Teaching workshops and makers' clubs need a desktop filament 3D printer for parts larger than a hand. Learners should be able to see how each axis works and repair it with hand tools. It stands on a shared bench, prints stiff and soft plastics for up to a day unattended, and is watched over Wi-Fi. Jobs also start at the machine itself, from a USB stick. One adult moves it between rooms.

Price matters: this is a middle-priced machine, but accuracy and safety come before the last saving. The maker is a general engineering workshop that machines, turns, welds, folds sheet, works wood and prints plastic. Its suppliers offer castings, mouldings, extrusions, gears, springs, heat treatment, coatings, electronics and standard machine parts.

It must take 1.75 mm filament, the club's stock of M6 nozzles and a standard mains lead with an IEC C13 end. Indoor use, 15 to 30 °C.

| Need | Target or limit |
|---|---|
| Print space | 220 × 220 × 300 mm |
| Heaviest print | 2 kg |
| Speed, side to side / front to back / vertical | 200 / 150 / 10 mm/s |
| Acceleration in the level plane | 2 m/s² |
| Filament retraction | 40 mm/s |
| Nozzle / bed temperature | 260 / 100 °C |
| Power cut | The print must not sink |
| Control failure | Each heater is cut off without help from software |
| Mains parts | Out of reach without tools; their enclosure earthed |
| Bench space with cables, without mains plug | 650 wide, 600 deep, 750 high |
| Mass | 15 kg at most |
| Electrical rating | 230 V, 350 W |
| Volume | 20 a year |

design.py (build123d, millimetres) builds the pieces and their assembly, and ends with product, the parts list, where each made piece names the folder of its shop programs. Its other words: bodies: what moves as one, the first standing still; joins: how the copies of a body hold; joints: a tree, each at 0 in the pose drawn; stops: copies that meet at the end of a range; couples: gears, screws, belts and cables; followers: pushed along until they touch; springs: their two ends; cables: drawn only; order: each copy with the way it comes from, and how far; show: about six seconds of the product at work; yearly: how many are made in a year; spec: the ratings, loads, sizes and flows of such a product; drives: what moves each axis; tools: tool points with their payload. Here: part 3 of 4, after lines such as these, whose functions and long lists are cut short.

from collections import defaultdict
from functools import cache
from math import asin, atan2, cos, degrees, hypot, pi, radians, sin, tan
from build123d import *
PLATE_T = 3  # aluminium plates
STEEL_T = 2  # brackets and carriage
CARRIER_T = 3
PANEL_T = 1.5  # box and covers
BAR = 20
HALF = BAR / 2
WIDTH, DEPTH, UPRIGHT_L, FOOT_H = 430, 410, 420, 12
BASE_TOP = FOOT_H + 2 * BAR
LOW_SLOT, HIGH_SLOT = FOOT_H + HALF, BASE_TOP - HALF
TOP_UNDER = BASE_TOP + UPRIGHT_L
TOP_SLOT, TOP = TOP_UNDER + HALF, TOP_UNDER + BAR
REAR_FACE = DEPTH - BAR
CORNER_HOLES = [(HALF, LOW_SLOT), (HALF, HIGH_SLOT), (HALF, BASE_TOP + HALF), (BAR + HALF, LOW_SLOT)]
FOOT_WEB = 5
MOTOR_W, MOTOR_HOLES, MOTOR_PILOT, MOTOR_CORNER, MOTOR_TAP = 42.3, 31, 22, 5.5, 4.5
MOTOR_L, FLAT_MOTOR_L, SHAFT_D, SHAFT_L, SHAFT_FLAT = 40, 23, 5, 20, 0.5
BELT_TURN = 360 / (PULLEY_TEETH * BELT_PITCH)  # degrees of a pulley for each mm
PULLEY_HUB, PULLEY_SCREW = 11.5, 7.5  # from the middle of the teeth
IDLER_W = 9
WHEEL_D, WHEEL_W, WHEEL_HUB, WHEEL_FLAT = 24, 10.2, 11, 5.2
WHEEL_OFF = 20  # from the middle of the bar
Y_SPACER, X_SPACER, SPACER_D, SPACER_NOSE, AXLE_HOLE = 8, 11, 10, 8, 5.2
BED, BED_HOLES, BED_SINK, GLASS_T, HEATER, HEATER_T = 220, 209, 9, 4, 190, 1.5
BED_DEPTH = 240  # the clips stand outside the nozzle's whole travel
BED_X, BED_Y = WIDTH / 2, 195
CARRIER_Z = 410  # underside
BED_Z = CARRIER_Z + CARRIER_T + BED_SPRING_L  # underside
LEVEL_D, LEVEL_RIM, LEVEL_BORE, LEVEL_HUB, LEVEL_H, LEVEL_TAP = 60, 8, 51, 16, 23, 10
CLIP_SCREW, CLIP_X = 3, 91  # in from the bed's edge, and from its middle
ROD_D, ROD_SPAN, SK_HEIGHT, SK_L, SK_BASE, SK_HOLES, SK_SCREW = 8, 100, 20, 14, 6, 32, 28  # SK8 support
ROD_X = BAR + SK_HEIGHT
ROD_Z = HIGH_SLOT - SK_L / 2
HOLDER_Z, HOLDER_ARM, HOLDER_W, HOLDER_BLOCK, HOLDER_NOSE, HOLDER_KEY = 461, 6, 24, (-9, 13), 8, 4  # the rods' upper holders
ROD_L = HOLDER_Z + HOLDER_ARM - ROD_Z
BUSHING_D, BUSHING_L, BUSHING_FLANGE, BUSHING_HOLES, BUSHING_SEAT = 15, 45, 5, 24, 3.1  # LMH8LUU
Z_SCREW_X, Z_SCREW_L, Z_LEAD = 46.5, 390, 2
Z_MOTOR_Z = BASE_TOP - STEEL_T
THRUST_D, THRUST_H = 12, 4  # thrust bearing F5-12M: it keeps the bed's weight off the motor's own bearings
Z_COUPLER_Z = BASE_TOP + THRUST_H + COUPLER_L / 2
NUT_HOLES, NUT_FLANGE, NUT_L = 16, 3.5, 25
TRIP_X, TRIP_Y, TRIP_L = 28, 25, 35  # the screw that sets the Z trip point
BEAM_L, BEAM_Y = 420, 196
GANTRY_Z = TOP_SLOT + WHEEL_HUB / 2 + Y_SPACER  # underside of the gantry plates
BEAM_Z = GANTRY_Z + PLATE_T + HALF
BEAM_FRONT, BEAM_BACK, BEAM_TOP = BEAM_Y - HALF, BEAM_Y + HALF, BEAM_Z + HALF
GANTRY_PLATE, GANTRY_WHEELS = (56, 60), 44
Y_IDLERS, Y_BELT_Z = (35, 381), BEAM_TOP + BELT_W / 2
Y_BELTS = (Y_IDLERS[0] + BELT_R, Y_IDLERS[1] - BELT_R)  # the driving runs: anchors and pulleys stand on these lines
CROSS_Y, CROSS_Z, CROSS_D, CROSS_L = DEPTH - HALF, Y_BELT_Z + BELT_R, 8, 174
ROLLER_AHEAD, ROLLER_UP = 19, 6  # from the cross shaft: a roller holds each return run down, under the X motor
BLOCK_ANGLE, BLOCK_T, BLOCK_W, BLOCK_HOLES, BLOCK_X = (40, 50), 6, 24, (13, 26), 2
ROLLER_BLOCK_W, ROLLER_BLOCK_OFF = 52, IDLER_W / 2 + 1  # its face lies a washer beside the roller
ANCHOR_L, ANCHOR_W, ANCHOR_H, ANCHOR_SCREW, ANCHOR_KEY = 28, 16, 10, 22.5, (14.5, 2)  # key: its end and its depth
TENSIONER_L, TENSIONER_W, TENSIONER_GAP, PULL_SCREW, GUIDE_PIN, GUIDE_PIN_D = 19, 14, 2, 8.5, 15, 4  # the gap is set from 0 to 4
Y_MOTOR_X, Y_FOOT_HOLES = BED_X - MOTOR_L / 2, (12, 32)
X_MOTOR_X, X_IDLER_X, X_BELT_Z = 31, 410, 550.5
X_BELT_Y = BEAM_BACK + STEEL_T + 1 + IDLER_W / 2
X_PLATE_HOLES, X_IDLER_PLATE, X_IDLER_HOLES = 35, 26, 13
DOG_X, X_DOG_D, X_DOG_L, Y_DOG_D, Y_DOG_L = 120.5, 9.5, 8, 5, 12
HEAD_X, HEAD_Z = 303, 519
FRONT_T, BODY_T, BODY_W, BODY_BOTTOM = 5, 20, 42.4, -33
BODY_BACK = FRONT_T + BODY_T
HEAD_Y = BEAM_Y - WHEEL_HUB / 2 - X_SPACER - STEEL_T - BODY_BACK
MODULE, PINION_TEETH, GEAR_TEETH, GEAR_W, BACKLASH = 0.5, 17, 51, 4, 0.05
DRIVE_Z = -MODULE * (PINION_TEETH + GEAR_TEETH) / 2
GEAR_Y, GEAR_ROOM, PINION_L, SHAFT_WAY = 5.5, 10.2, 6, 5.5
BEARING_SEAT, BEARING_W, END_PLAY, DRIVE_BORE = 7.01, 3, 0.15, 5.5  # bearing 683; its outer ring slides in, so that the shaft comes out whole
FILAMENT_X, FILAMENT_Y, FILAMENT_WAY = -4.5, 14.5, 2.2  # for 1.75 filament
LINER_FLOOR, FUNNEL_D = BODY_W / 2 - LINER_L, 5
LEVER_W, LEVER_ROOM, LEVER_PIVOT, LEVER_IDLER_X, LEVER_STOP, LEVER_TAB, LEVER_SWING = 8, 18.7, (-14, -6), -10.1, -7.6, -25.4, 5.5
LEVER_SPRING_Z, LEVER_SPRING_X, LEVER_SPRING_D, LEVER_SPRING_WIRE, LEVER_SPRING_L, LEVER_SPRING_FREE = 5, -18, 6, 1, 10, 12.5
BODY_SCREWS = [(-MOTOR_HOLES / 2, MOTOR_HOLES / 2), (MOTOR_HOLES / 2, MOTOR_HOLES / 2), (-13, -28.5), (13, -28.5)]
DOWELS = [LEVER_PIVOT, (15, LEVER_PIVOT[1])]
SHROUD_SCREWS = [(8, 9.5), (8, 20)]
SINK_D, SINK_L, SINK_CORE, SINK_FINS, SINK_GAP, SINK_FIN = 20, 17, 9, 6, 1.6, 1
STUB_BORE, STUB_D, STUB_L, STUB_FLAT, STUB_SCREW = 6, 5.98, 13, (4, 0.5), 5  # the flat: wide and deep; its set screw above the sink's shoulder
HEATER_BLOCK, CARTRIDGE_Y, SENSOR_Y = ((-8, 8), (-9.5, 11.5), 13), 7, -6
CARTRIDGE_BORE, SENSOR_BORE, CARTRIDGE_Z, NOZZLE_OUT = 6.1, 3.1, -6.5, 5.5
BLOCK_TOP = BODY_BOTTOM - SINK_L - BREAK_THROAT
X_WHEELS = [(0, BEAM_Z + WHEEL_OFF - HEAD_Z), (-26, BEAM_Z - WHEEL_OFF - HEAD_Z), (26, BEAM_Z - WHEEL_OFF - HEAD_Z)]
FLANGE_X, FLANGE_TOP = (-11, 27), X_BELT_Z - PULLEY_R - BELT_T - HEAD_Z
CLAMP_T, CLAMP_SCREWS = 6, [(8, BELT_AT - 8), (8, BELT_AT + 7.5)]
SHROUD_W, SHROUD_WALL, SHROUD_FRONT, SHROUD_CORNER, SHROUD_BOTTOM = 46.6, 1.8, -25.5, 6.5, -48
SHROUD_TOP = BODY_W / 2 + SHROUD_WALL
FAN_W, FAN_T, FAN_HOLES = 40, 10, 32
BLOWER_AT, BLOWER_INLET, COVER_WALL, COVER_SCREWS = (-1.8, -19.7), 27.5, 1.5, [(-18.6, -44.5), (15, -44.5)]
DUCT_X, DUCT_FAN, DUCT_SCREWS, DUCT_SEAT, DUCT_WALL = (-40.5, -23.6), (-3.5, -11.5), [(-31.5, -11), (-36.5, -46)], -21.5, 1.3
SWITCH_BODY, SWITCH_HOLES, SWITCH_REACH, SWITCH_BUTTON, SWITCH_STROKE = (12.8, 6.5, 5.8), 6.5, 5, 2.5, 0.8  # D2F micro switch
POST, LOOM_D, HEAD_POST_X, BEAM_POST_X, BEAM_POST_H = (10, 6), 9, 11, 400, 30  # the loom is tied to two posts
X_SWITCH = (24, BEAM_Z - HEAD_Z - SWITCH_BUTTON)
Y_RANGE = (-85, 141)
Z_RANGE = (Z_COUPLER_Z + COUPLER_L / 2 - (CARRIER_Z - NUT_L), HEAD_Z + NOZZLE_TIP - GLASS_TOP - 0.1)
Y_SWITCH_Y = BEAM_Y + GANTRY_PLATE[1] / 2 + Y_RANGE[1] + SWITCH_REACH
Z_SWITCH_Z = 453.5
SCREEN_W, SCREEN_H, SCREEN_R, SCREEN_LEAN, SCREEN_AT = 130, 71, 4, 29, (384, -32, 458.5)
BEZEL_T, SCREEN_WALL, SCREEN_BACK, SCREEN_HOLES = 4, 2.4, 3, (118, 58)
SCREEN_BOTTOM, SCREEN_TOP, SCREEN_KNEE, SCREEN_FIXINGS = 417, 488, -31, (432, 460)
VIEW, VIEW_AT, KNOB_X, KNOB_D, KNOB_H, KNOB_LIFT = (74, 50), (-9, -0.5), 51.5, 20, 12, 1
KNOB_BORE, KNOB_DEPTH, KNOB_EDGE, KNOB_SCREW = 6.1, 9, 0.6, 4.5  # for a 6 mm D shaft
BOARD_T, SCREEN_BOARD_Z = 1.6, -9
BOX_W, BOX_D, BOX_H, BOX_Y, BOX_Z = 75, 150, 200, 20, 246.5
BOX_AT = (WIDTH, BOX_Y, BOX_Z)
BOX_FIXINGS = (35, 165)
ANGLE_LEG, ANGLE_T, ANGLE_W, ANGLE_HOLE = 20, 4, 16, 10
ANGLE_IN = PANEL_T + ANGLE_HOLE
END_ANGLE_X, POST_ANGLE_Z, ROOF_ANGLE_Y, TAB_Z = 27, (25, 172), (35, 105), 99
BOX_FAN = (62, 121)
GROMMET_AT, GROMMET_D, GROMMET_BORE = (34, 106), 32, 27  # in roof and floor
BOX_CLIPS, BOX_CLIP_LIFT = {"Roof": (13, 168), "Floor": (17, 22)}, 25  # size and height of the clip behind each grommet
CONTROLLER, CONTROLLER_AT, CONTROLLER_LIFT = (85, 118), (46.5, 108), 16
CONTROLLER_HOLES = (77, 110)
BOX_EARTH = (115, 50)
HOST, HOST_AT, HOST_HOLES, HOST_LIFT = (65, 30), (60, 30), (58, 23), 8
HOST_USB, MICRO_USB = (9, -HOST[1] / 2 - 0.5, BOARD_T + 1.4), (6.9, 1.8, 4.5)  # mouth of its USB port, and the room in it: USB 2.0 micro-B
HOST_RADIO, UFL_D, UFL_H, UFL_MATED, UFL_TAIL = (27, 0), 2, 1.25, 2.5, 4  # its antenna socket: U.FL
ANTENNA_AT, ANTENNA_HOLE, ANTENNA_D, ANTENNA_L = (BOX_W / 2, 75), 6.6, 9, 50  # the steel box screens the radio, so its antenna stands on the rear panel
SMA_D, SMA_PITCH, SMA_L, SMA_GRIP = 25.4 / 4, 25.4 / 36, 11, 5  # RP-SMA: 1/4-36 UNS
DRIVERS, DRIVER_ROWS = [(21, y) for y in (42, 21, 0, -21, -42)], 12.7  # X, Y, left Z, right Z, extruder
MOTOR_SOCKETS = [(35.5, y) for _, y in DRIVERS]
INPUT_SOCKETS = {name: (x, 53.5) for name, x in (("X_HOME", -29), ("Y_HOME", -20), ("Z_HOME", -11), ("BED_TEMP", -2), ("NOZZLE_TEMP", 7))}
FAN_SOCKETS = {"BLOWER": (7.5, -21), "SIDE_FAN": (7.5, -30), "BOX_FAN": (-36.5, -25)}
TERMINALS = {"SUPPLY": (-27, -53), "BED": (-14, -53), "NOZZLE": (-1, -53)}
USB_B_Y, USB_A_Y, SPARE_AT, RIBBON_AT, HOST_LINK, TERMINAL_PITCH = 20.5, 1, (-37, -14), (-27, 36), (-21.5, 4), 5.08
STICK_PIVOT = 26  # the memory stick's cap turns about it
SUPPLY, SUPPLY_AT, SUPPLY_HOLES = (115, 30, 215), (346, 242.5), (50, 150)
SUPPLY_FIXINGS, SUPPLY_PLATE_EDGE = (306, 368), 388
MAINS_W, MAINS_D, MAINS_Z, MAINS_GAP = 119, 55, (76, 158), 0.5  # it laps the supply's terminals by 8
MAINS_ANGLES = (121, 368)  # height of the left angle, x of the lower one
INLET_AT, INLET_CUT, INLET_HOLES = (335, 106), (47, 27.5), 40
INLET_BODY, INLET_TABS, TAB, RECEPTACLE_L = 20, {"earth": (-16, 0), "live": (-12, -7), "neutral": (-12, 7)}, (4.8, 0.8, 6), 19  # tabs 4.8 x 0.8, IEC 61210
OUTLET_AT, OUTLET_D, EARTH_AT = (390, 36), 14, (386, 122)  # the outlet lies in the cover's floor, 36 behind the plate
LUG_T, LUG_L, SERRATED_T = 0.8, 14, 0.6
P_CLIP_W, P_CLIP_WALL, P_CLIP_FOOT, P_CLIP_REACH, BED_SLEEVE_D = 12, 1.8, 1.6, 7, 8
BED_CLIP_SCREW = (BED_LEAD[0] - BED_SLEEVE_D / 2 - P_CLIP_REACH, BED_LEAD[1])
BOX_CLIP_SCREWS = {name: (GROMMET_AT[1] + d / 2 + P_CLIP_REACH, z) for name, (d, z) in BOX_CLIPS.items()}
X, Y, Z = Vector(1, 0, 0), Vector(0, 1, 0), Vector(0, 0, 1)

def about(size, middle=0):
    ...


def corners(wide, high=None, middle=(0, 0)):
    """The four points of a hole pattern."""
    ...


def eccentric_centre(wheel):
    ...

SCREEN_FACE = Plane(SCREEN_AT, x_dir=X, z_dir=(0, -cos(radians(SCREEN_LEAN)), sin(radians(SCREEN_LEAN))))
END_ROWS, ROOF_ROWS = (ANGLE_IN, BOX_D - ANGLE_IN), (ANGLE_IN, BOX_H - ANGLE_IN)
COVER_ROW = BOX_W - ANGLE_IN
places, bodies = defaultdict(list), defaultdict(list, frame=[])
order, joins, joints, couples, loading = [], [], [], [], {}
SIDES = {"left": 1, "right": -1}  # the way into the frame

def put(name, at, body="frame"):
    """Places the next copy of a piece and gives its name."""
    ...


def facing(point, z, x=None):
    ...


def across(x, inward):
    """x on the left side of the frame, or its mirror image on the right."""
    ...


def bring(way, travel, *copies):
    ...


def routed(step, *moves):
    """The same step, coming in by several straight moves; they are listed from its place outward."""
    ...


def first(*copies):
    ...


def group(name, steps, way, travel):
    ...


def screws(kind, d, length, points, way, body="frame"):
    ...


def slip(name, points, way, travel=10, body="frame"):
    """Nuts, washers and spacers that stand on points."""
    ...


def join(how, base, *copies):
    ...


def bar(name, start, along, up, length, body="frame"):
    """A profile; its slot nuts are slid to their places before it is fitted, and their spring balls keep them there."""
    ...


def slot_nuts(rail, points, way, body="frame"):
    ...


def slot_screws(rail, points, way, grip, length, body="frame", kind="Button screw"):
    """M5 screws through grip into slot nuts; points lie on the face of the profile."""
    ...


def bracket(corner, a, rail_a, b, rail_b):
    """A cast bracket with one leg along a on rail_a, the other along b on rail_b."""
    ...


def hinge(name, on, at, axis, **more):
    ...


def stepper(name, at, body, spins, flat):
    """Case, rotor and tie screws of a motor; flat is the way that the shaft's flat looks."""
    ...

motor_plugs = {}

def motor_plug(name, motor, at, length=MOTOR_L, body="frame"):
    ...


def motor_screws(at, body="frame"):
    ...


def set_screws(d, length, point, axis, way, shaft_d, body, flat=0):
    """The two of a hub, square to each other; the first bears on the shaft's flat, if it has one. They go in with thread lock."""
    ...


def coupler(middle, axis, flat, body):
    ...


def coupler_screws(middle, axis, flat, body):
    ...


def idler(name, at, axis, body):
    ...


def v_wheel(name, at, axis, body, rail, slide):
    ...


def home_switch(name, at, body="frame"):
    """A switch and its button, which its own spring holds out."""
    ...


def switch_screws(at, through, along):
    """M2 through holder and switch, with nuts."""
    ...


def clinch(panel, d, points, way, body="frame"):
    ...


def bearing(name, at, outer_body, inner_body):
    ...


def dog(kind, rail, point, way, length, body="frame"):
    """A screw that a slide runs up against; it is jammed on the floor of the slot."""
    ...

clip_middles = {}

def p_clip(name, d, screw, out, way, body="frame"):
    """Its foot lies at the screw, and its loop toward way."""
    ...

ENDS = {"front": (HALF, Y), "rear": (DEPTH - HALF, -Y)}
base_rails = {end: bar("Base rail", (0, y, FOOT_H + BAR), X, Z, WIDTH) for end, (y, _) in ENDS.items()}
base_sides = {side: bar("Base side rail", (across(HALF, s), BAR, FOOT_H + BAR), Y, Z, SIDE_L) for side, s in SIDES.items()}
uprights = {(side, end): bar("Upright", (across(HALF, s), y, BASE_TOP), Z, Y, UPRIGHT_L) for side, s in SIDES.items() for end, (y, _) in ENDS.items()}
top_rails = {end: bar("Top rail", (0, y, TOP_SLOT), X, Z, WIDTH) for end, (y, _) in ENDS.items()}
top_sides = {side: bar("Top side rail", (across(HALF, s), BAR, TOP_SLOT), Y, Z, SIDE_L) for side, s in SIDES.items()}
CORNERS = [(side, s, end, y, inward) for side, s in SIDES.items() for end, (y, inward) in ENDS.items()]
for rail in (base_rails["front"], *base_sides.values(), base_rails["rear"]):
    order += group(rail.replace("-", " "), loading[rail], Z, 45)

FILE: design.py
for side, s, end, y, inward in CORNERS:
    for z in (HIGH_SLOT, LOW_SLOT)[:1 if end == "front" else 2]:
        order += bracket(Vector(across(BAR, s), y, z) + inward * HALF, X * s, base_rails[end], inward, base_sides[side])
    under = (across(HALF, s), y, FOOT_H)
    order += [bring(-Z, 10, put("Foot", under)), slot_screws(base_rails[end], [under], -Z, FOOT_WEB, 10)]
    post = uprights[side, end]
    order += group(post.replace("-", " "), loading[post], Z, 20)
    order += bracket((across(BAR, s), y, BASE_TOP), X * s, base_rails[end], Z, post)
    if end == "rear":
        order += bracket((across(HALF, s), REAR_FACE, BASE_TOP), inward, base_sides[side], Z, post)
    else:
        on_face = [Vector(across(0, s), *hole) for hole in CORNER_HOLES]
        order += [bring(X * -s, 10, put("Corner plate", facing((across(-PLATE_T / 2, s), 0, FOOT_H), X, Y))),
                  screws("Button screw", 5, 12, [p - X * s * PLATE_T for p in on_face[:2]], X * -s),
                  slot_screws(post, on_face[2:3], X * -s, PLATE_T, 8), slot_screws(base_sides[side], on_face[3:], X * -s, PLATE_T, 8)]
for end, rail in top_rails.items():
    order += group(rail.replace("-", " "), loading[rail], Z, 25)
    for side, s in SIDES.items():
        order += bracket((across(BAR, s), ENDS[end][0], TOP_UNDER), X * s, rail, -Z, uprights[side, end])
for side, rail in top_sides.items():
    order += group(rail.replace("-", " "), loading[rail], Z, 25)
    for end, (y, inward) in ENDS.items():
        order += bracket(Vector(across(HALF, SIDES[side]), y, TOP_UNDER) + inward * HALF, inward, rail, -Z, uprights[side, end])


# Supply
def angle(corner, a, b):
    """A tapped angle with its legs along a and b."""
    return put("Box angle", facing(corner, b, a))


def panel_screws(points, way):
    return screws("Button screw", 5, 6, points, way)


def grommet(name, at, panel):
    copy = put(name, at)
    join("snap", panel, copy)
    return {"put": [copy], "in_place": "opened"}


plate_at, plate_front, mains_back = (SUPPLY_AT[0], REAR_FACE, 0), REAR_FACE - PANEL_T, REAR_FACE + MAINS_D
mains_left = SUPPLY_AT[0] - MAINS_W / 2
supply_plate, mains_cover = put("Supply plate", plate_at), put("Mains cover", plate_at)
supply = put("Power supply", (SUPPLY_AT[0], REAR_FACE, SUPPLY_AT[1]))
inlet_at, outlet = facing((INLET_AT[0], mains_back, INLET_AT[1]), Y, -X), Vector(OUTLET_AT[0], REAR_FACE + OUTLET_AT[1], MAINS_Z[0])
inlet, tab_roots = put("Mains inlet", inlet_at), {core: (inlet_at * Pos(*tab, -INLET_BODY)).position for core, tab in INLET_TABS.items()}
receptacles = bring(-Y, 8, *[put("Receptacle", facing(root, -Y, X)) for root in tab_roots.values()])
join("press", inlet, *receptacles["put"])  # held by their own springs
inlet_points = lambda y: [(INLET_AT[0], y, z) for z in about(INLET_HOLES, INLET_AT[1])]


earth_barrels = {}


def earth_lug(name, piece, at, out, way):
    earth_barrels[name] = at + way * LUG_L + out * 2
    return bring(out, 10, put(piece, facing(at, out, way)))


def earth_stud(name, outside, inward, way):
    """A screw through a bare spot of a panel, with ring terminal and nut."""
    seat = Vector(outside) + inward * PANEL_T
    return [screws("Button screw", 4, 10, [outside], -inward), earth_lug(name, "Earth lug", seat, inward, way), slip("Locknut M4", [seat + inward * LUG_T], inward)]


order += group("supply", [
    first(supply_plate), bring(Y, 10, supply), screws("Button screw", 4, 5, [(x, plate_front, z) for x, z in corners(*SUPPLY_HOLES, SUPPLY_AT)], -Y),
    *earth_stud("plate", (EARTH_AT[0], plate_front, EARTH_AT[1]), Y, -X),
    *group("mains cover", [
        first(mains_cover), *earth_stud("cover", (EARTH_AT[0], mains_back, EARTH_AT[1]), -Y, -X),
        bring(Y, 30, inlet), screws("Button screw", 3, 8, inlet_points(mains_back + 2.5), Y), slip("Nut M3", inlet_points(mains_back - PANEL_T), -Y, 5),
        receptacles, grommet("Supply grommet", outlet, mains_cover),
        bring(-Y, 25, angle((mains_left + PANEL_T, REAR_FACE, MAINS_ANGLES[0]), X, Y), angle((MAINS_ANGLES[1], REAR_FACE, MAINS_Z[0] + PANEL_T), Z, Y)),
        panel_screws([(mains_left, REAR_FACE + ANGLE_HOLE, MAINS_ANGLES[0])], -X), panel_screws([(MAINS_ANGLES[1], REAR_FACE + ANGLE_HOLE, MAINS_Z[0])], -Z)], Y, 40),
    panel_screws([(mains_left + ANGLE_IN, plate_front, MAINS_ANGLES[0]), (MAINS_ANGLES[1], plate_front, MAINS_Z[0] + ANGLE_IN)], -Y)], -Y, MAINS_D + 8)
order += [slot_screws(rails["rear"], [(x, REAR_FACE, z) for x in SUPPLY_FIXINGS], -Y, PANEL_T, 6) for rails, z in ((base_rails, LOW_SLOT), (top_rails, TOP_SLOT))]
frame_earth = Vector(WIDTH, DEPTH - HALF, LOW_SLOT)  # in the tapped core of the rear rail; the washer's teeth cut through the anodising of its end face
order += [slip("Serrated washer M5", [frame_earth], X), earth_lug("frame", "Frame lug", frame_earth + X * SERRATED_T, X, Y), screws("Button screw", 5, 12, [frame_earth + X * (SERRATED_T + LUG_T)], X)]

# Z drives; the right one mirrors the left
z_motors, lead_nuts, couplers, carriers = {}, {}, {}, {}

for side, s in SIDES.items():
    inward, x, rod_x, spins = X * s, across(Z_SCREW_X, s), across(ROD_X, s), f"z screw {side}"
    rod_ys = about(ROD_SPAN, BED_Y)
    face = facing((x, BED_Y, Z_MOTOR_Z), Z, -X)
    middle = Vector(x, BED_Y, Z_COUPLER_Z)
    z_motors[side] = stepper("Stepper", face, "frame", spins, inward)
    order += [bring(inward, 20, put("Z motor bracket", facing((across(BAR, s), BED_Y, BASE_TOP), Z, inward))),
              slot_screws(base_sides[side], [(across(BAR, s), BED_Y, z) for z in (LOW_SLOT, HIGH_SLOT)], inward, STEEL_T, 8),
              bring(-Z, 25, *z_motors[side]), motor_screws(face), motor_plug(side, z_motors[side][0], face),
              bring(Z, 22, put("Thrust bearing seat", (x, BED_Y, BASE_TOP)), put("Thrust bearing washer", (x, BED_Y, BASE_TOP + THRUST_H - 1), spins)), *coupler(middle, Z, inward, spins)]
    couplers[side] = f"Coupler-{len(places['Coupler'])}"
    supports = [put("Rod support", facing((across(BAR, s), y, HIGH_SLOT), inward, way)) for y, way in zip(rod_ys, (-Y, Y))]
    order += [bring(inward, 20, *supports),
              slot_screws(base_sides[side], [(across(BAR, s), y + dy, HIGH_SLOT) for y in rod_ys for dy in about(SK_HOLES)], inward, SK_BASE, 12),
              bring(-Z, 15, *[put("Rod holder", facing((across(HALF, s), y, HOLDER_Z), Z, inward)) for y in rod_ys]),
              slot_screws(top_sides[side], [(across(HALF, s), y, TOP_UNDER) for y in rod_ys], -Z, TOP_UNDER - HOLDER_Z, 16)]
    carriers[side] = put("Bed carrier", facing((x, BED_Y, CARRIER_Z), Z, inward), "bed")
    lead_nuts[side] = put("Lead nut", (x, BED_Y, CARRIER_Z), "bed")
    order += group(f"{side} carrier", [
        first(carriers[side]),
        bring(-Z, BUSHING_L, *[put("Ball bushing", (rod_x, y, CARRIER_Z), "bed") for y in rod_ys]),
        screws("Cap screw", 3, 6, [(*p, CARRIER_Z - BUSHING_FLANGE + BUSHING_SEAT) for p in corners(BUSHING_HOLES, ROD_SPAN, (rod_x, BED_Y))], -Z, "bed"),
        bring(-Z, 10, lead_nuts[side]),
        screws("Cap screw", 3, 6, [(x, y, CARRIER_Z + CARRIER_T) for y in about(NUT_HOLES, BED_Y)], Z, "bed")], inward, 60)
    rods = [put("Z rod", (rod_x, y, ROD_Z)) for y in rod_ys]
    screw = put("Lead screw", (x, BED_Y, Z_MOTOR_Z + SHAFT_L), spins)
    for rod, support in zip(rods, supports):
        join("clamp", support, rod)
    order += [bring(Z, ROD_L, *rods), *[screws("Cap screw", 4, 12, [Vector(across(BAR + SK_SCREW, s), y, HIGH_SLOT) + way * 5], way) for y, way in zip(rod_ys, (-Y, Y))],
              screws("Set screw", 3, 4, [(across(ROD_X + HOLDER_NOSE, s), y, HOLDER_Z + HOLDER_ARM / 2) for y in rod_ys], inward), bring(Z, Z_SCREW_L, screw), *coupler_screws(middle, Z, inward, spins)]
    # With a lead angle of 5 degrees the screw locks itself, and holds the bed without power.
    couples.append({"follows": spins, "drive": "z", "ratio": -360 / Z_LEAD, "between": [screw, lead_nuts[side]], "unit": True})

trip = Vector(WIDTH - TRIP_X, BED_Y + TRIP_Y, 0)
switch_face = trip.Y - SWITCH_BODY[2] / 2
z_switch_at = Vector(trip.X + SWITCH_BUTTON, switch_face, Z_SWITCH_Z)
z_switch = home_switch("z switch", facing(z_switch_at, Y, X))
trip_screw = screws("Button screw", 3, TRIP_L, [trip + Z * (Z_SWITCH_Z - SWITCH_REACH - Z_RANGE[1] - TRIP_L)], -Z, "bed")
z_switch_steps = group("z switch holder", [first(put("Z switch holder", (WIDTH - HALF, switch_face - 8, TOP_UNDER))), bring(Y, 10, *z_switch),
                            *switch_screws(z_switch_at, Y, X)], -Z, 12)
z_switch_steps.append(slot_screws(top_sides["right"], [(WIDTH - HALF, switch_face - 8, TOP_UNDER)], -Z, TOP_UNDER - HOLDER_Z, 16))
z_switch_steps += [slip("Nut M3", [trip + Z * (CARRIER_Z + CARRIER_T)], Z, 8, "bed"), trip_screw]

# Bed
bed_points = corners(BED_HOLES, middle=(BED_X, BED_Y))
bed_plate, bed_heater = put("Bed plate", (BED_X, BED_Y, BED_Z), "bed"), put("Bed heater", (BED_X, BED_Y, BED_Z), "bed")
glass = put("Glass", (BED_X, BED_Y, BED_Z + PLATE_T), "bed")
bed_clip_at = Vector(BED_X, BED_Y, BED_Z) + BED_CLIP_SCREW
join("glue", bed_plate, bed_heater)
order += [slip("Bed spring", [(*p, CARRIER_Z + CARRIER_T) for p in bed_points], Z, 25, "bed"),
          *group("bed plate", [first(bed_plate), bring(-Z, 10, bed_heater), screws("Countersunk screw", 4, 12, [bed_clip_at + Z * PLATE_T], Z, "bed"),
                               p_clip("Bed lead", BED_SLEEVE_D, bed_clip_at, -Z, X, "bed"), slip("Locknut M4", [bed_clip_at - Z * P_CLIP_FOOT], -Z, body="bed")], Z, 80),
          slip("Bed screw", [(*p, BED_Z + PLATE_T) for p in bed_points], Z, 60, "bed"),
          bring(-Z, 25, *[put("Levelling wheel", (*p, CARRIER_Z - LEVEL_H), "bed") for p in bed_points]), bring(Z, 60, glass)]
for x in about(2 * CLIP_X, BED_X):
    for y, inward in zip(about(BED_DEPTH, BED_Y), (Y, -Y)):
        clip = put("Glass clip", facing((x, y, BED_Z), Z, inward.cross(Z)), "bed")
        order += group(clip.replace("-", " "), [first(clip), slip("Thumb screw", [Vector(x, y, BED_Z - 8) + inward * CLIP_SCREW], -Z, 10, "bed")], -inward, 15)

# Gantry, with the X drive on it
beam = bar("X beam", ((WIDTH - BEAM_L) / 2, BEAM_Y, BEAM_Z), X, Z, BEAM_L, "gantry")
gantry_plates, steps = {}, []
for side, s in SIDES.items():
    gantry_plates[side] = put("Gantry plate", facing((across(HALF, s), BEAM_Y, GANTRY_Z), Z, X * s), "gantry")
    steps += [bring(-Z, 10, gantry_plates[side]), slot_screws(beam, [(across(HALF + dx, s), BEAM_Y, BEAM_Z - HALF) for dx in (0, BAR)], -Z, PLATE_T, 8, "gantry")]
order += group("gantry", [*group("beam", loading[beam], Z, 25), *steps], Z, 30)
for side, s in SIDES.items():
    for row, way in (("outer", -s), ("inner", s)):
        for end, y in zip(ENDS, about(GANTRY_WHEELS, BEAM_Y)):
            at = Vector(across(HALF, s) + way * WHEEL_OFF, y, TOP_SLOT)
            seat = at + Z * WHEEL_HUB / 2
            between = put("Gantry spacer", seat, "gantry") if row == "outer" else put("Gantry eccentric", facing(seat, Z, ENDS[end][1]), "gantry")
            order += [routed(first(between), Z * -3, X * way * 30),
                      bring(X * way, 20, *v_wheel(f"{side} {row} {end} wheel", at, Z, "gantry", top_sides[side], "y")),
                      screws("Button screw", 5, 30, [seat + Z * (Y_SPACER + PLATE_T)], Z, "gantry"), slip("Locknut M5", [at - Z * WHEEL_HUB / 2], -Z, 9, "gantry")]
order += z_switch_steps
anchors = {}
for (side, s), belt_x in zip(SIDES.items(), Y_BELTS):
    at = facing((belt_x, BEAM_Y, BEAM_TOP), Z, X * s)
    slide, out = Plane(at), Y * -s  # the tensioner lies ahead of the left anchor and behind the right one
    pull, pin = (slide.from_local_coords((x, -ANCHOR_W / 2 - TENSIONER_GAP - TENSIONER_W, ANCHOR_H / 2)) for x in (PULL_SCREW, GUIDE_PIN))
    anchors[side], tensioner = put("Belt anchor", at, "gantry"), put("Belt tensioner", at * Pos(0, -(ANCHOR_W + TENSIONER_W) / 2 - TENSIONER_GAP), "gantry")
    guide_pin = put("Tensioner pin", facing(pin, -out), "gantry")
    join("press", tensioner, guide_pin)
    order += [bring(Z, 15, anchors[side]), slot_screws(beam, [slide.origin + X * s * ANCHOR_SCREW], Z, ANCHOR_H, 16, "gantry"),
              *group(f"{side} tensioner", [first(tensioner), bring(-out, 16, guide_pin)], out, 20), screws("Cap screw", 3, 25, [pull], out, "gantry"),
              screws("Set screw", 3, 3, [slide.from_local_coords((GUIDE_PIN, 0, ANCHOR_H))], Z, "gantry")]

x_face = facing((X_MOTOR_X, BEAM_BACK, X_BELT_Z), Y, Z)
x_motor = stepper("Stepper", x_face, "gantry", "x motor", Z)
x_pulley = put("Motor pulley", facing((X_MOTOR_X, X_BELT_Y, X_BELT_Z), Y, Z), "x motor")
x_idler = idler("x idler", (X_IDLER_X, X_BELT_Y, X_BELT_Z), Y, "gantry")
x_axle = lambda y: [(X_IDLER_X, y, X_BELT_Z)]
x_dog = dog("Button screw", beam, (DOG_X, BEAM_FRONT, BEAM_Z), -Y, X_DOG_L, "gantry")
order += [bring(Z, 25, put("X motor plate", (X_MOTOR_X, BEAM_BACK, X_BELT_Z), "gantry"), put("X idler plate", x_axle(BEAM_BACK)[0], "gantry")),
          slot_screws(beam, [(x, BEAM_BACK, BEAM_Z) for x in (*about(X_PLATE_HOLES, X_MOTOR_X), *about(X_IDLER_HOLES, X_IDLER_X))], Y, STEEL_T, 8, "gantry"),
          bring(-Y, 25, *x_motor), motor_screws(x_face, "gantry"), motor_plug("x", x_motor[0], x_face, body="gantry"), bring(Y, 20, x_pulley),
          *set_screws(3, 5, Vector(X_MOTOR_X, X_BELT_Y + PULLEY_SCREW, X_BELT_Z), Y, Z, SHAFT_D, "x motor", SHAFT_FLAT),
          slip("Washer M5", x_axle(BEAM_BACK), -Y, body="gantry"), screws("Button screw", 5, 20, x_axle(BEAM_BACK - 1), -Y, "gantry"),
          slip("Washer M5", x_axle(BEAM_BACK + STEEL_T), Y, 20, "gantry"), bring(Y, 20, *x_idler), slip("Locknut M5", x_axle(X_BELT_Y + IDLER_W / 2), Y, body="gantry"), x_dog]

# Head
HEAD = Vector(HEAD_X, HEAD_Y, HEAD_Z)


def on_head(y, points):
    return [HEAD + (x, y, z) for x, z in points]


def along_head(y, point, x=-Z):
    return facing(on_head(y, [point])[0], Y, x)


e_face = facing(HEAD, Y, -X)
e_motor = stepper("Extruder motor", e_face, "head", "extruder motor", Z)
extruder_body, extruder_front, carriage = (put(name, HEAD, "head") for name in ("Extruder body", "Extruder front", "X carriage"))
drive_axis, idler_axis = (0, DRIVE_Z), (LEVER_IDLER_X, DRIVE_Z)
pinion = put("Motor pinion", along_head(GEAR_Y + GEAR_W - PINION_L, (0, 0)), "extruder motor")
drive_shaft, drive_gear = put("Drive shaft", along_head(0, drive_axis), "extruder"), put("Drive gear", along_head(GEAR_Y, drive_axis), "extruder")
front_bearing, rear_bearing = (bearing("Drive bearing", along_head(y, drive_axis), "head", "extruder") for y in (FRONT_T - BEARING_W, LEVER_ROOM))
lever, lever_pin = put("Idler lever", HEAD, "lever"), put("Idler pin", along_head(FILAMENT_Y - LEVER_W / 2, idler_axis), "lever")
pinch_bearing = bearing("Pinch bearing", along_head(FILAMENT_Y - 2, idler_axis), "pinch roller", "lever")
lever_spring_at = HEAD + (LEVER_SPRING_X, FILAMENT_Y, LEVER_SPRING_Z)
lever_spring = put("Lever spring", facing(lever_spring_at, X), "head")
dowels = [put("Dowel", along_head(BODY_BACK - 24, p), "head") for p in DOWELS]  # pressed through until flush with the back
filament = HEAD + (FILAMENT_X, FILAMENT_Y, 0)
liner = put("Filament guide", filament + Z * LINER_FLOOR, "head")
hinge("extruder", "head", on_head(FILAMENT_Y, [drive_axis])[0], Y)
hinge("lever", "head", on_head(FILAMENT_Y, [LEVER_PIVOT])[0], Y, range=[0, LEVER_SWING])
hinge("pinch roller", "lever", on_head(FILAMENT_Y, [idler_axis])[0], Y)
couples.append({"follows": "extruder motor", "drive": "extruder", "ratio": -GEAR_TEETH / PINION_TEETH, "between": [pinion, drive_gear]})
join("press", e_motor[1], pinion)
join("press", drive_shaft, drive_gear, front_bearing[1], rear_bearing[1])  # the journals are ground k5 and drawn at their nominal size
join("press", extruder_body, *dowels)
join("press", lever, lever_pin)
block_top = filament + Z * BLOCK_TOP
heater_block, sock = put("Heater block", block_top, "head"), put("Sock", block_top, "head")
join("press", heater_block, sock)  # stretched over it
nozzle = put("Nozzle", block_top - Z * HEATER_BLOCK[2], "head")
cartridge_at, sensor_at = (block_top + (HEATER_BLOCK[0][0], y, CARTRIDGE_Z) for y in (CARTRIDGE_Y, SENSOR_Y))
cartridge, sensor = put("Heater cartridge", facing(cartridge_at - Z * 0.05, X), "head"), put("Thermistor", facing(sensor_at + X * 2 + Z * 0.05, X), "head")
x_switch_at = on_head(BODY_BACK + STEEL_T, [X_SWITCH])[0]
x_switch = home_switch("x switch", facing(x_switch_at, Y, -Z), "head")
side_fan = put("Fan", facing(HEAD + (DUCT_X[0], *DUCT_FAN), -X, Y), "head")
blower = put("Blower", facing(on_head(SHROUD_FRONT, [BLOWER_AT])[0], -Y, X), "head")
order += group("head", [
    first(extruder_body), bring(-Y, 30, *dowels), bring(Z, 40, liner), bring(-X, 15, lever_spring),
    *group("lever", [first(lever), bring(X, 12, *pinch_bearing), bring(Y, 10, lever_pin)], -Y, 25),
    *group("drive shaft", [first(drive_shaft), bring(-Y, 10, drive_gear), bring(-Y, 5, *front_bearing), bring(Y, 5, *rear_bearing)], -Y, 25),
    *group("extruder motor", [first(*e_motor), bring(Y, 20, pinion), bring(Y, 22, extruder_front),
                              screws("Countersunk screw", 3, 8, on_head(FRONT_T, corners(MOTOR_HOLES)[::2]), Y, "head"),
                              motor_plug("e", e_motor[0], e_face, FLAT_MOTOR_L, "head")], -Y, 25),
    bring(Y, 10, put("Locknut M5", facing(on_head(BODY_BACK, X_WHEELS[:1])[0], -Y, Z), "head")),
    *group("carriage", [first(carriage), clinch(carriage, 3, on_head(BODY_BACK + STEEL_T, DUCT_SCREWS), Y, "head"),
                        clinch(carriage, 3, [HEAD + (x, y, FLANGE_TOP - STEEL_T) for x, y in CLAMP_SCREWS], -Z, "head")], Y, 10),
    screws("Button screw", 3, 30, on_head(BODY_BACK + STEEL_T, BODY_SCREWS), Y, "head"), slip("Nut M3", on_head(0, BODY_SCREWS[2:]), -Y, 5, "head"),
    # The switch's upper screw clamps it, with its head in the beam's slot; the lower one comes from the front, as a pin.
    bring(Y, 10, *x_switch), screws("Cap screw", 2, 8, [x_switch_at + (0, SWITCH_BODY[2], SWITCH_HOLES / 2)], Y, "head"),
    screws("Cap screw", 2, 6, [x_switch_at - (0, STEEL_T, SWITCH_HOLES / 2)], -Y, "head"),
    bring(-Z, 15, put("Heat sink", filament + Z * BODY_BOTTOM, "head")),
    screws("Set screw", 3, 6, on_head(FILAMENT_Y + STUB_D / 2 - STUB_FLAT[1] + 6, [(FILAMENT_X, BODY_BOTTOM + STUB_SCREW)]), Y, "head"),
    bring(-Z, 12, put("Heat break", filament + Z * (BODY_BOTTOM - SINK_L), "head")),
    bring(-Z, 10, heater_block), bring(-Z, 10, nozzle), bring(X, 22, cartridge, sensor),
    screws("Set screw", 3, 3, [block_top + (0, y, CARTRIDGE_Z - under - 3) for y, under in ((CARTRIDGE_Y, CARTRIDGE_BORE / 2), (SENSOR_Y, SENSOR_BORE / 2 - 0.1))], -Z, "head"),
    {"put": [sock], "in_place": "opened"}], -Y, 60)
for k, wheel in enumerate(X_WHEELS):
    at = on_head(BEAM_Y - HEAD_Y, [wheel])[0]
    seat = at - Y * WHEEL_HUB / 2
    order.append(bring(Y, 70, put("Carriage eccentric", facing(seat, -Y, X * (eccentric_centre(wheel)[0] - wheel[0])), "head") if k else put("Carriage spacer", facing(seat, -Y), "head")))
    rollers = v_wheel(("top", "left", "right")[k] + " carriage wheel", at, Y, "head", beam, "x")
    if k:  # the screw's head covers the eccentric's hole in the carriage, and the nut bears on the wheel's hub
        order += [routed(first(*rollers), Z * -10, Y * 60), screws("Button screw", 5, 30, on_head(BODY_BACK, [wheel]), -Y, "head"),
                  routed(slip("Locknut M5", [at + Y * WHEEL_HUB / 2], Y, body="head"), Y * 40, Z * 120)]
    else:
        order += [bring(-X, 30, *rollers), {**screws("Button screw", 5, 30, [at + Y * WHEEL_HUB / 2], Y, "head"), "travel": 120}]
order += [*group("shroud", [first(put("Blower cover", HEAD, "head")), bring(Y, 12, blower), bring(Y, 40, put("Head shroud", HEAD, "head")),
                            slip("Tapping screw 2.9x9.5", on_head(SHROUD_FRONT + SHROUD_WALL, COVER_SCREWS), Y, 11, "head")], -Y, 55),
          screws("Button screw", 3, 8, [HEAD + (x, y, SHROUD_TOP) for x, y in SHROUD_SCREWS], Z, "head"),
          bring(-X, 30, put("Fan duct", HEAD, "head")), screws("Cap screw", 3, 50, on_head(DUCT_SEAT, DUCT_SCREWS), -Y, "head"), bring(-X, 12, side_fan),
          slip("Tapping screw 2.9x16", [HEAD + (DUCT_X[0] - FAN_T, y, z) for y, z in corners(FAN_HOLES, middle=DUCT_FAN)[1:3]], -X, 18, "head")]
x_belt, belt_clamp = put("X belt", (X_MOTOR_X, X_BELT_Y, X_BELT_Z), "gantry"), put("Belt clamp", HEAD, "head")
order += [{"put": [x_belt], "in_place": "threaded"}, {"put": [belt_clamp], "path": [(0, 0, 3), (0, 60, 0)]},
          screws("Button screw", 3, 10, [HEAD + (x, y, FLANGE_TOP + CLAMP_T) for x, y in CLAMP_SCREWS], Z, "head")]
couples += [{"follows": "x motor", "drive": "x", "ratio": -BELT_TURN, "between": [x_pulley, belt_clamp], "belt": x_belt},
            {"follows": "x idler", "drive": "x motor", "between": [x_idler[0], x_pulley], "belt": x_belt}]

# Y drive
y_face = facing((Y_MOTOR_X, CROSS_Y, CROSS_Z), -X, -Z)
y_motor = stepper("Y motor", y_face, "frame", "y motor", Z)
order += [bring(Z, 10, put("Y motor bracket", (Y_MOTOR_X, CROSS_Y, TOP))),
          slot_screws(top_rails["rear"], [(Y_MOTOR_X + x, CROSS_Y, TOP) for x in Y_FOOT_HOLES], Z, STEEL_T, 8),
          bring(X, 25, *y_motor), motor_screws(y_face), motor_plug("y", y_motor[0], y_face)]
for (side, s), idler_x, belt_x, way in zip(SIDES.items(), Y_IDLERS, Y_BELTS, (Z, Y)):
    inward, outward = X * s, X * -s
    middle, teeth = Vector(across(Y_MOTOR_X - SHAFT_L, s), CROSS_Y, CROSS_Z), Vector(belt_x, CROSS_Y, CROSS_Z)
    shaft, pulley = put("Cross shaft", facing(middle, outward), "y motor"), put("Shaft pulley", facing(teeth, outward, way), "y motor")
    roller_at = teeth + (0, -ROLLER_AHEAD, ROLLER_UP)
    roller = [slip("Washer M5", [roller_at + inward * ROLLER_BLOCK_OFF], outward), bring(outward, 12, *idler(f"{side} y roller", roller_at, X, "frame")),
              screws("Button screw", 5, 16, [roller_at + outward * IDLER_W / 2], outward)]
    order += coupler(middle, outward, Z, "y motor")
    block_xs = belt_x + s * ROLLER_BLOCK_OFF, across(BLOCK_X, s)
    roller_block, end_block = (put(name, facing((x, CROSS_Y, TOP), Z, inward)) for name, x in zip(("Roller block", "Bearing block"), block_xs))
    inner_bearing, end_bearing = (bearing("Shaft bearing", facing((x, CROSS_Y, CROSS_Z), inward), "frame", "y motor") for x in block_xs)
    roller_feet, end_feet = (slot_screws(top_rails["rear"], [(x + s * hole, CROSS_Y, TOP) for hole in BLOCK_HOLES], Z, BLOCK_T, 12) for x in block_xs)
    join("press", roller_block, inner_bearing[0])
    join("press", end_block, end_bearing[0])
    join("press", shaft, inner_bearing[1], end_bearing[1])  # push fits on h6 shafting; the coupler locates the shaft
    # The blocks' screws are nipped up, and tightened with a ball-ended key once the shaft has lined the two bearings up.
    order += [*group(f"{side} roller block", [first(roller_block), bring(outward, 8, *inner_bearing), *roller], Z, 10), roller_feet, bring(Z, 10, end_block), end_feet]
    # The end bearing is pressed on its shaft at the bench. A drift that bears on both its rings takes the two home, while a slotted anvil backs the other bearing.
    order += [bring(Z, 25, pulley), *group(f"{side} cross shaft", [first(shaft), bring(outward, 8, *end_bearing)], outward, CROSS_L + 2), *coupler_screws(middle, outward, Z, "y motor"),
              *set_screws(3, 4, teeth + outward * PULLEY_SCREW, outward, way, CROSS_D, "y motor")]
    post = lambda z: [(idler_x, HALF, z)]
    wheel = idler(f"{side} y idler", post(Y_BELT_Z)[0], Z, "frame")
    slot_nuts(top_rails["front"], post(TOP), Z)
    order += [slip("Large washer M5", post(TOP), Z),
              *group(f"{side} idler post", [first(put("Idler post", post(Y_BELT_Z + IDLER_W / 2)[0])), bring(-Z, 42, *wheel),
                                            slip("Locknut M5", post(Y_BELT_Z - IDLER_W / 2), -Z, 35), bring(-Z, 12, put("Nut M5", post(TOP + 1.2)[0]))], Z, 10)]
    order.append({"put": [put(f"Y belt {side}", post(Y_BELT_Z)[0])], "in_place": "threaded"})
couples.append({"follows": "y motor", "drive": "y", "ratio": -BELT_TURN, "between": ["Shaft pulley-1", anchors["left"]], "belt": "Y belt left-1"})
y_switch_at = Vector(WIDTH - HALF - SWITCH_BODY[2] / 2, Y_SWITCH_Y, GANTRY_Z + PLATE_T / 2 + SWITCH_BUTTON)
y_switch = home_switch("y switch", facing(y_switch_at, X, Z))
y_dog = dog("Set screw", top_sides["right"], (WIDTH - HALF, BEAM_Y - GANTRY_PLATE[1] / 2 + Y_RANGE[0] - Y_DOG_D / 2, TOP), Z, Y_DOG_L)
order += group("y switch holder", [first(put("Y switch holder", (WIDTH - HALF, Y_SWITCH_Y, TOP))), bring(X, 10, *y_switch),
                            *switch_screws(y_switch_at, X, Z)], Z, 20)
order += [slot_screws(top_sides["right"], [(WIDTH - HALF, Y_SWITCH_Y + 9, TOP)], Z, 3, 8), y_dog]

# Electronics box
BOX = Vector(BOX_AT)
tray, box_cover = put("Box tray", BOX), put("Box cover", BOX)
CONTROLLER_FACE = Plane(BOX + (CONTROLLER_LIFT, *CONTROLLER_AT), x_dir=Y, z_dir=X)
HOST_FACE = Plane(BOX + (HOST_LIFT, *HOST_AT), x_dir=Y, z_dir=X)


def on_controller(point, z=BOARD_T):
    return CONTROLLER_FACE.location * Pos(*point, z)


standoffs = [put(name, facing(BOX + (0, *p), X)) for name, pattern in (
    ("Controller standoff", corners(*CONTROLLER_HOLES, CONTROLLER_AT)), ("Host standoff", corners(*HOST_HOLES, HOST_AT)), ("Clip standoff", BOX_CLIP_SCREWS.values())) for p in pattern]
join("press", tray, *standoffs)
controller, board_edge = put("Controller", CONTROLLER_FACE.location), -CONTROLLER[0] / 2
UPRIGHT = Rot(0, 0, 90)
SOCKETS = [*[("Motor socket", "Driver plug", on_controller(p) * UPRIGHT) for p in MOTOR_SOCKETS],
           *[("Signal socket", "Signal plug", on_controller(p)) for p in (*INPUT_SOCKETS.values(), *FAN_SOCKETS.values())],
           ("Host socket", "Host plug", on_controller(HOST_LINK) * UPRIGHT), ("Ribbon socket", "Ribbon plug", on_controller(RIBBON_AT))]
sockets, plugs = [put(socket, at) for socket, _, at in SOCKETS], [put(plug, at * Pos(0, 0, 1)) for _, plug, at in SOCKETS]
strips = [put("Driver socket", on_controller((row, y)) * UPRIGHT) for x, y in DRIVERS for row in about(DRIVER_ROWS, x)]
drivers = [put("Stepper driver", on_controller(p, BOARD_T + 8.5) * UPRIGHT) for p in DRIVERS]
usb_a = put("USB A socket", on_controller((board_edge, USB_A_Y)))
board_parts = [*sockets, *strips, usb_a, put("USB B socket", on_controller((board_edge, USB_B_Y))),
               *[put("Screw terminal", on_controller(p)) for p in TERMINALS.values()], put("Screw terminal", on_controller(SPARE_AT) * Rot(0, 0, -90))]
join("solder", controller, *board_parts)
for socket, plug in (*zip(sockets, plugs), *zip(strips[::2], drivers), *zip(strips[1::2], drivers)):
    join("press", socket, plug)  # held by friction lock or contact springs
host, box_fan = put("Host computer", HOST_FACE.location), put("Fan", facing(BOX + (BOX_W - PANEL_T - FAN_T, *BOX_FAN), X, Y))  # it blows in, on to the drivers
usb_plug_at = HOST_FACE.location * Pos(HOST_USB)
usb_plug = put("Host USB plug", usb_plug_at)
join("press", host, usb_plug)  # held by its latches
fan_points = lambda x: [BOX + (x, y, z) for y, z in corners(FAN_HOLES, middle=BOX_FAN)[::3]]
order += group("box tray", [first(tray), bring(-X, 30, *standoffs), *earth_stud("box", BOX + (0, *BOX_EARTH), X, -Z),
                            *[grommet("Box grommet", BOX + (*GROMMET_AT, z), tray) for z in (0, BOX_H - PANEL_T)]], X, 20)
order += [slot_screws(uprights["right", "front"], [(WIDTH, HALF, BOX_Z + z) for z in BOX_FIXINGS], X, PANEL_T, 6),
          *group("controller", [first(controller), bring(X, 15, *board_parts), bring(X, 15, *drivers)], X, 70),
          *group("host", [first(host), bring(-Z, 8, usb_plug)], X, 70), bring(X, 10, *plugs),
          screws("Button screw", 3, 8, [CONTROLLER_FACE.from_local_coords((*p, BOARD_T)) for p in corners(*CONTROLLER_HOLES)], X),
          screws("Cap screw", 2.5, 6, [HOST_FACE.from_local_coords((*p, BOARD_T)) for p in corners(*HOST_HOLES)], X)]
for name, (d, _) in BOX_CLIPS.items():
    seat = BOX + (BOX_CLIP_LIFT, *BOX_CLIP_SCREWS[name])
    order += [p_clip(name, d, seat, X, -Y), screws("Button screw", 4, 10, [seat + X * P_CLIP_FOOT], X)]
BOX_ENDS, BOX_ROOFS = (("Box front", 0, Y), ("Box rear", BOX_D, -Y)), ((0, Z), (BOX_H, -Z))
for z, up in BOX_ROOFS:
    order += [bring(up, 5, *[angle(BOX + (END_ANGLE_X, y, z) + (inward + up) * PANEL_T, inward, up) for _, y, inward in BOX_ENDS],
                    *[angle(BOX + (BOX_W - PANEL_T, y, z) + up * PANEL_T, -X, up) for y in ROOF_ANGLE_Y]),
              panel_screws([BOX + (*p, z) for p in (*[(END_ANGLE_X, y) for y in END_ROWS], *[(COVER_ROW, y) for y in ROOF_ANGLE_Y])], -up)]

jack_at, radio_at = BOX + (ANTENNA_AT[0], BOX_D - PANEL_T, ANTENNA_AT[1]), HOST_FACE.location * Pos(*HOST_RADIO, BOARD_T)
jack_steps = [bring(-Y, SMA_L + 4, put("Antenna jack", facing(jack_at, Y))), slip("Antenna washer", [jack_at + Y * PANEL_T], Y, 12), slip("Antenna nut", [jack_at + Y * (PANEL_T + SERRATED_T)], Y, 12)]
for (name, y, inward), fittings in zip(BOX_ENDS, ([], jack_steps)):
    order += group(name.lower(), [first(put(name, BOX + Y * min(y, BOX_D - PANEL_T))), *fittings,
                                  bring(inward, 10, *[angle(BOX + (BOX_W - PANEL_T, y, z) + inward * PANEL_T, -X, inward) for z in POST_ANGLE_Z]),
                                  panel_screws([BOX + (COVER_ROW, y, z) for z in POST_ANGLE_Z], -inward)], X, BOX_W + 5)
    order.append(panel_screws([BOX + (END_ANGLE_X, y, z) for z in ROOF_ROWS], -inward))
antenna_plug = put("Antenna plug", radio_at)
join("press", host, antenna_plug)  # held by its own spring
order += [bring(X, 10, antenna_plug), slip("Antenna", [jack_at + Y * (SMA_L - SMA_GRIP)], Y)]
order += group("box cover", [first(box_cover), clinch(box_cover, 5, [BOX + (COVER_ROW, 2 * PANEL_T, TAB_Z)], Y),
                             bring(-X, 12, box_fan), screws("Cap screw", 3, 16, fan_points(BOX_W), X), slip("Nut M3", fan_points(BOX_W - PANEL_T - FAN_T), -X, 6)], X, 25)
order += [panel_screws([BOX + (BOX_W, y, z) for y, z in (*[(y, z) for y in END_ROWS for z in POST_ANGLE_Z], *[(y, z) for y in ROOF_ANGLE_Y for z in ROOF_ROWS])], X),
          panel_screws([BOX + (COVER_ROW, 0, TAB_Z)], -Y)]
stick_at = on_controller((board_edge, USB_A_Y))
stick = put("Memory stick", stick_at), put("Memory stick cap", stick_at * Pos(-STICK_PIVOT, 0, 0) * Rot(0, 0, -25))
join("press", usb_a, stick[0])  # held by the socket's springs
order.append(bring(-Y, 15, *stick))

# Screen
housing, screen_way = put("Screen housing", (SCREEN_AT[0], 0, SCREEN_AT[2])), SCREEN_FACE.z_dir
on_screen = lambda z, points: [SCREEN_FACE.from_local_coords((*p, z)) for p in points]
inserts = slip("Insert M3", on_screen(SCREEN_BOARD_Z - BOARD_T, corners(*SCREEN_HOLES)), screen_way, 6)
screen_board, knob_at = put("Screen board", SCREEN_FACE.location), SCREEN_FACE.location * Pos(KNOB_X, 0, 0)
join("press", housing, *inserts["put"])  # knurled, and melted in
hinge("knob", "frame", knob_at.position, screen_way)
order += [*group("screen housing", [first(housing), inserts], -Y, 20),
          slot_screws(uprights["right", "front"], [(WIDTH - HALF, 0, z) for z in SCREEN_FIXINGS], -Y, SCREEN_BACK, 8),
          bring(screen_way, 25, screen_board, put("Screen panel", SCREEN_FACE.location), put("Encoder shaft", knob_at, "knob")),
          bring(screen_way, 25, put("Screen bezel", SCREEN_FACE.location)), screws("Cap screw", 3, 16, on_screen(0, corners(*SCREEN_HOLES)), screen_way),
          bring(screen_way, 12, put("Knob", knob_at * Pos(0, 0, KNOB_LIFT), "knob")),
          screws("Set screw", 3, 6, on_screen(KNOB_LIFT + KNOB_SCREW, [(KNOB_X, -1.5 - 6)]), -SCREEN_FACE.y_dir, "knob")]

# Ties of the loom
beam_post = put("Loom post", (BEAM_POST_X, BEAM_FRONT, BEAM_Z), "gantry")
head_tie_at, beam_tie_at = HEAD + (HEAD_POST_X, BODY_BACK, FLANGE_TOP + 10), Vector(BEAM_POST_X, BEAM_FRONT - POST[1], BEAM_Z + BEAM_POST_H - 5)
order += [bring(Z, 40, beam_post), slot_screws(beam, [(BEAM_POST_X, BEAM_FRONT, BEAM_Z)], -Y, POST[1], 12, "gantry")]
lead_tie_at = Vector(Y_IDLERS[1] + 9.5, BEAM_Y, BEAM_Z)
for name, at, post, body in (("Post tie", head_tie_at, belt_clamp, "head"), ("Post tie", beam_tie_at, beam_post, "gantry"), ("Beam tie", lead_tie_at, beam, "gantry")):
    tie = put(name, at, body)
    join("tie", post, tie)
    order.append({"put": [tie], "in_place": "tied"})
for name, at, rail in (*[("Loom tie", (WIDTH - HALF, y, FOOT_H + BAR), base_sides["right"]) for y in (62, 325)], ("Lead tie", facing((66, DEPTH - HALF, FOOT_H + BAR), Z, Y), base_rails["rear"])):
    tie = put(name, at)
    join("tie", rail, tie)
    order.append({"put": [tie], "in_place": "tied"})


# ---- Cables
cables = []
BLACK_CABLE, SLEEVE = "black rubber", "black fabric"
RED_BLACK, WHITES, BLACKS, HOT_LEADS = ("#b02020 rubber", BLACK_CABLE), ("white rubber",) * 2, (BLACK_CABLE,) * 2, ("#b02020 silicone",) * 2
RIBBON_COLOURS = ("#7a4a2a", "#d02020", "#f08020", "#e8d030", "#209050", "#2060d0", "#7040a0", "#909090", "#f0f0f0", "#202020")
RIBBON_PITCH = 1.27


def cable(d, finish, *runs):
    """Runs are (body, points); at each point the cable heads from the point before toward the one after."""
    stops = [(body, Vector(p)) for body, points in runs for p in points]
    spots = [stops[0][1], *[p for _, p in stops], stops[-1][1]]
    cables.append({"d": d, "finish": finish, "through": [[body, tuple(p), tuple((after - before).normalized())] for (body, p), before, after in zip(stops, spots, spots[2:])]})


def beside(runs, *shift):
    return [(body, [Vector(p) + shift for p in points]) for body, points in runs]


def pair(d, finishes, way, *runs):
    """Both wires of a circuit, side by side."""
    for finish, side in zip(finishes, about(d)):
        cable(d, finish, *beside(runs, *way * side))


def out_of(plug, reach=6):
    return [plug.origin, plug.origin + plug.z_dir * reach]


def to_plug(socket, via):
    """From a point in the box, over the drivers' heat sinks, down into a plug on the controller."""
    top = on_controller(socket, BOARD_T + 9).position
    return "frame", [via, top + (22, 8, 0), top + X * 8, top]


def to_terminal(terminal, *via):
    mouth = on_controller(terminal, BOARD_T + 4).position - Z * 4.5
    return "frame", [*via, mouth + (6, 8, -16), mouth - Z * 6, mouth]


def gripped(clip, way, *shift):
    """The two ends of a cable's run through a P-clip."""
    return [clip_middles[clip] + shift + way * end for end in about(P_CLIP_W + 2)]


def down_roof(x, y):
    """Through the roof's grommet and the clip under it, so far off their middle."""
    return "frame", [roof + (x, y, 8), roof + (x, y, -8), *gripped("Roof", -Z, x, y)]


def up_floor(x, y):
    return "frame", [floor + (x, y, -4), *gripped("Floor", Z, x, y)]


# Every cable that moves or hangs, except the ribbon, is gripped by a clip inside the box, so that no pull reaches a plug or terminal.
roof, floor = (BOX + (*GROMMET_AT, z) for z in (BOX_H, 0))
UNDER_ROOF, OVER_FLOOR = BOX + (44, 101, 146), BOX + (42, 100, 42)

# The head's loom stands in a free loop, long enough for X; a second loop on the box gives the slack for Y.
head_start, beam_stop = head_tie_at - Y * LOOM_D / 2, beam_tie_at - Y * LOOM_D / 2
HEAD_LOOM = [("head", [head_start - Z * 3, head_start + Z * 8, (316, 170, 588), (325, 166, 619), (349, 158, 637), (373, 160, 640)]),
             ("gantry", [(380, 185, 632), (362, 212, 620), (336, 222, 603), (327, 205, 581), (335, 182, 560), (362, 166, 549), (386, 170, 553), beam_stop, (408, 150, 511), (428, 105, 507)]),
             ("frame", [(442, 66, 492), (445, 46, 470), (457, 36, 455), (475, 38, 454), (488, 52, 463), (492, 72, 482), (490, 95, 490), (476, 118, 480)]), down_roof(-1.2, -1.2)]
cable(LOOM_D, SLEEVE, *HEAD_LOOM)
UP_THE_HEAD = [("head", [HEAD + p for p in ((33, 20, -20), (30, 20, 4), (26, 20, 21), (17, 20.5, 27))])]
x_switch_pins = x_switch_at + (4, SWITCH_BODY[2] / 2, 0)
cable(3, BLACK_CABLE, ("head", [*out_of(motor_plugs["e"], 4), HEAD + (12, -15, -38), HEAD + (28, 2, -33)]), *beside(UP_THE_HEAD + HEAD_LOOM, 0, -2.5, 0), to_plug(MOTOR_SOCKETS[4], UNDER_ROOF))
for d, finishes, shift, start, end in (
        (1.8, HOT_LEADS, (0, 2, 0), [cartridge_at + X * 20, cartridge_at + X * 28, HEAD + (32, 22, -44)], to_terminal(TERMINALS["NOZZLE"], UNDER_ROOF, BOX + (52, 92, 70))),
        (1, WHITES, (-2, 0, 0), [sensor_at + X * 17, sensor_at + X * 26, HEAD + (29, 15, -44)], to_plug(INPUT_SOCKETS["NOZZLE_TEMP"], UNDER_ROOF)),
        (1.2, ("#f08020 rubber", "#7a4a2a rubber"), (3.5, -2.5, -2.5), [HEAD + p for p in ((18.2, -30, -34), (24, -29, -34), (29, -18, -34), (34, 4, -30))], to_plug(FAN_SOCKETS["BLOWER"], UNDER_ROOF))):
    pair(d, finishes, Y, ("head", start), *beside(UP_THE_HEAD + HEAD_LOOM, *shift), end)
OVER_THE_HEAD = [HEAD + p for p in ((DUCT_X[0] - FAN_T / 2, 2, DUCT_FAN[1] + FAN_W / 2), (-43, 2, 16), (-33, 2, 23), (-18, 2, 24.6), (0, 2, 24.6), (12, 7, 25.5), (13, 16, 28))]
pair(1.2, ("white rubber", "grey rubber"), Y, ("head", OVER_THE_HEAD), *beside(HEAD_LOOM, 2, 0, 0), to_plug(FAN_SOCKETS["SIDE_FAN"], UNDER_ROOF))
pair(1.2, WHITES, Z, ("head", [x_switch_pins, x_switch_pins + (5, -1, 2), HEAD + (33, 24, 6), HEAD + (29, 19, 20)]), *beside(HEAD_LOOM, 4, -2, -4), to_plug(INPUT_SOCKETS["X_HOME"], UNDER_ROOF))

# The X motor's lead lies in the beam's rear slot and is tied where it leaves it; its slack for Y hangs beside the box.
in_slot = BEAM_BACK - 3
cable(3.5, BLACK_CABLE, ("gantry", [*out_of(motor_plugs["x"]), (-13, 188, 538), (-6, 216, 516), (30, 219, 510), (62, 213, 509), (84, in_slot, BEAM_Z), (104, in_slot, BEAM_Z),
                                     (345, in_slot, BEAM_Z), (365, in_slot, BEAM_Z), lead_tie_at + Y * (HALF + 1.75), (403, 214, 509), (420, 220, 509), (458, 208, 504)]),
      ("frame", [(505, 150, 472), (532, 140, 462), (539, 140, 439), (526, 140, 421), (511, 140, 432), (508, 138, 455), (490, 134, 466)]), down_roof(3.3, 3.3), to_plug(MOTOR_SOCKETS[0], UNDER_ROOF))
z_switch_pins = z_switch_at + (0, SWITCH_BODY[2] / 2, 4)
pair(1.5, BLACKS, X, ("frame", [z_switch_pins, z_switch_pins + (2, 2, 3), (416, 226, 463), (436, 218, 458), (456, 175, 452), (480, 148, 452), (506, 118, 456), (522, 116, 471), (505, 98, 478), (484, 50, 476),
                                   (481, 38, 464), (492, 35, 454), (507, 48, 453), (506, 80, 462), (486, 108, 464)]), down_roof(4.2, -2.5), to_plug(INPUT_SOCKETS["Z_HOME"], UNDER_ROOF))
screen_header, controller_header = SCREEN_FACE.from_local_coords((42, -9.5, SCREEN_BOARD_Z - BOARD_T - 8)), on_controller(RIBBON_AT, BOARD_T + 9).position
for k, colour in enumerate(RIBBON_COLOURS):
    off = (k - (len(RIBBON_COLOURS) - 1) / 2) * RIBBON_PITCH
    cable(1.2, colour + " rubber", *beside([("frame", [screen_header])], off, 0, 0), *beside([("frame", [(436, -7, 461.5), (437, 4, 462)])], 0, 0, off),
          *beside([("frame", [(441, 16, 474), (445, 32, 486), (453, 56, 479), (463, 84, 462)])], 0.7 * off, 0, 0.7 * off),
          *beside([("frame", [roof + (-8, -3, 10), roof + (-8, -3, -5), BOX + (34, 84, 180), controller_header + (20, 8, 6), controller_header + X * 8, controller_header])], 0, off, 0))

# The supply's loom runs forward along the right rail and back, and rises to the box with the leads from the floor.
along_rail = WIDTH + LOOM_D / 2 + 1
RISER = [("frame", [(444, 348, 62), (445, 331, 117), (452, 262, 178), (462, 165, 205), floor + (2, 6, -20)])]
BASE_LOOM = [("frame", [outlet + Z * 4, outlet - Z * 8, (400, 426, 49), (422, 422, 41), (along_rail + 3, 404, 37), (along_rail + 2, 370, 33), (along_rail, 335, 29), (along_rail, 300, 28), (along_rail, 90, 28), (along_rail, 56, 28),
                        (444, 40, 17), (457, 36, 15), (461, 40, 30), (447, 42, 41), (along_rail, 58, 39), (along_rail, 90, 39), (along_rail, 300, 39), (along_rail + 1, 332, 41)]), *RISER, up_floor(4, 0)]
cable(LOOM_D, SLEEVE, *BASE_LOOM)
supply_terminal = lambda k, under=0: (SUPPLY_AT[0] + 9.5 * k, REAR_FACE + 13, SUPPLY_AT[1] - SUPPLY[2] / 2 + 2 - under)
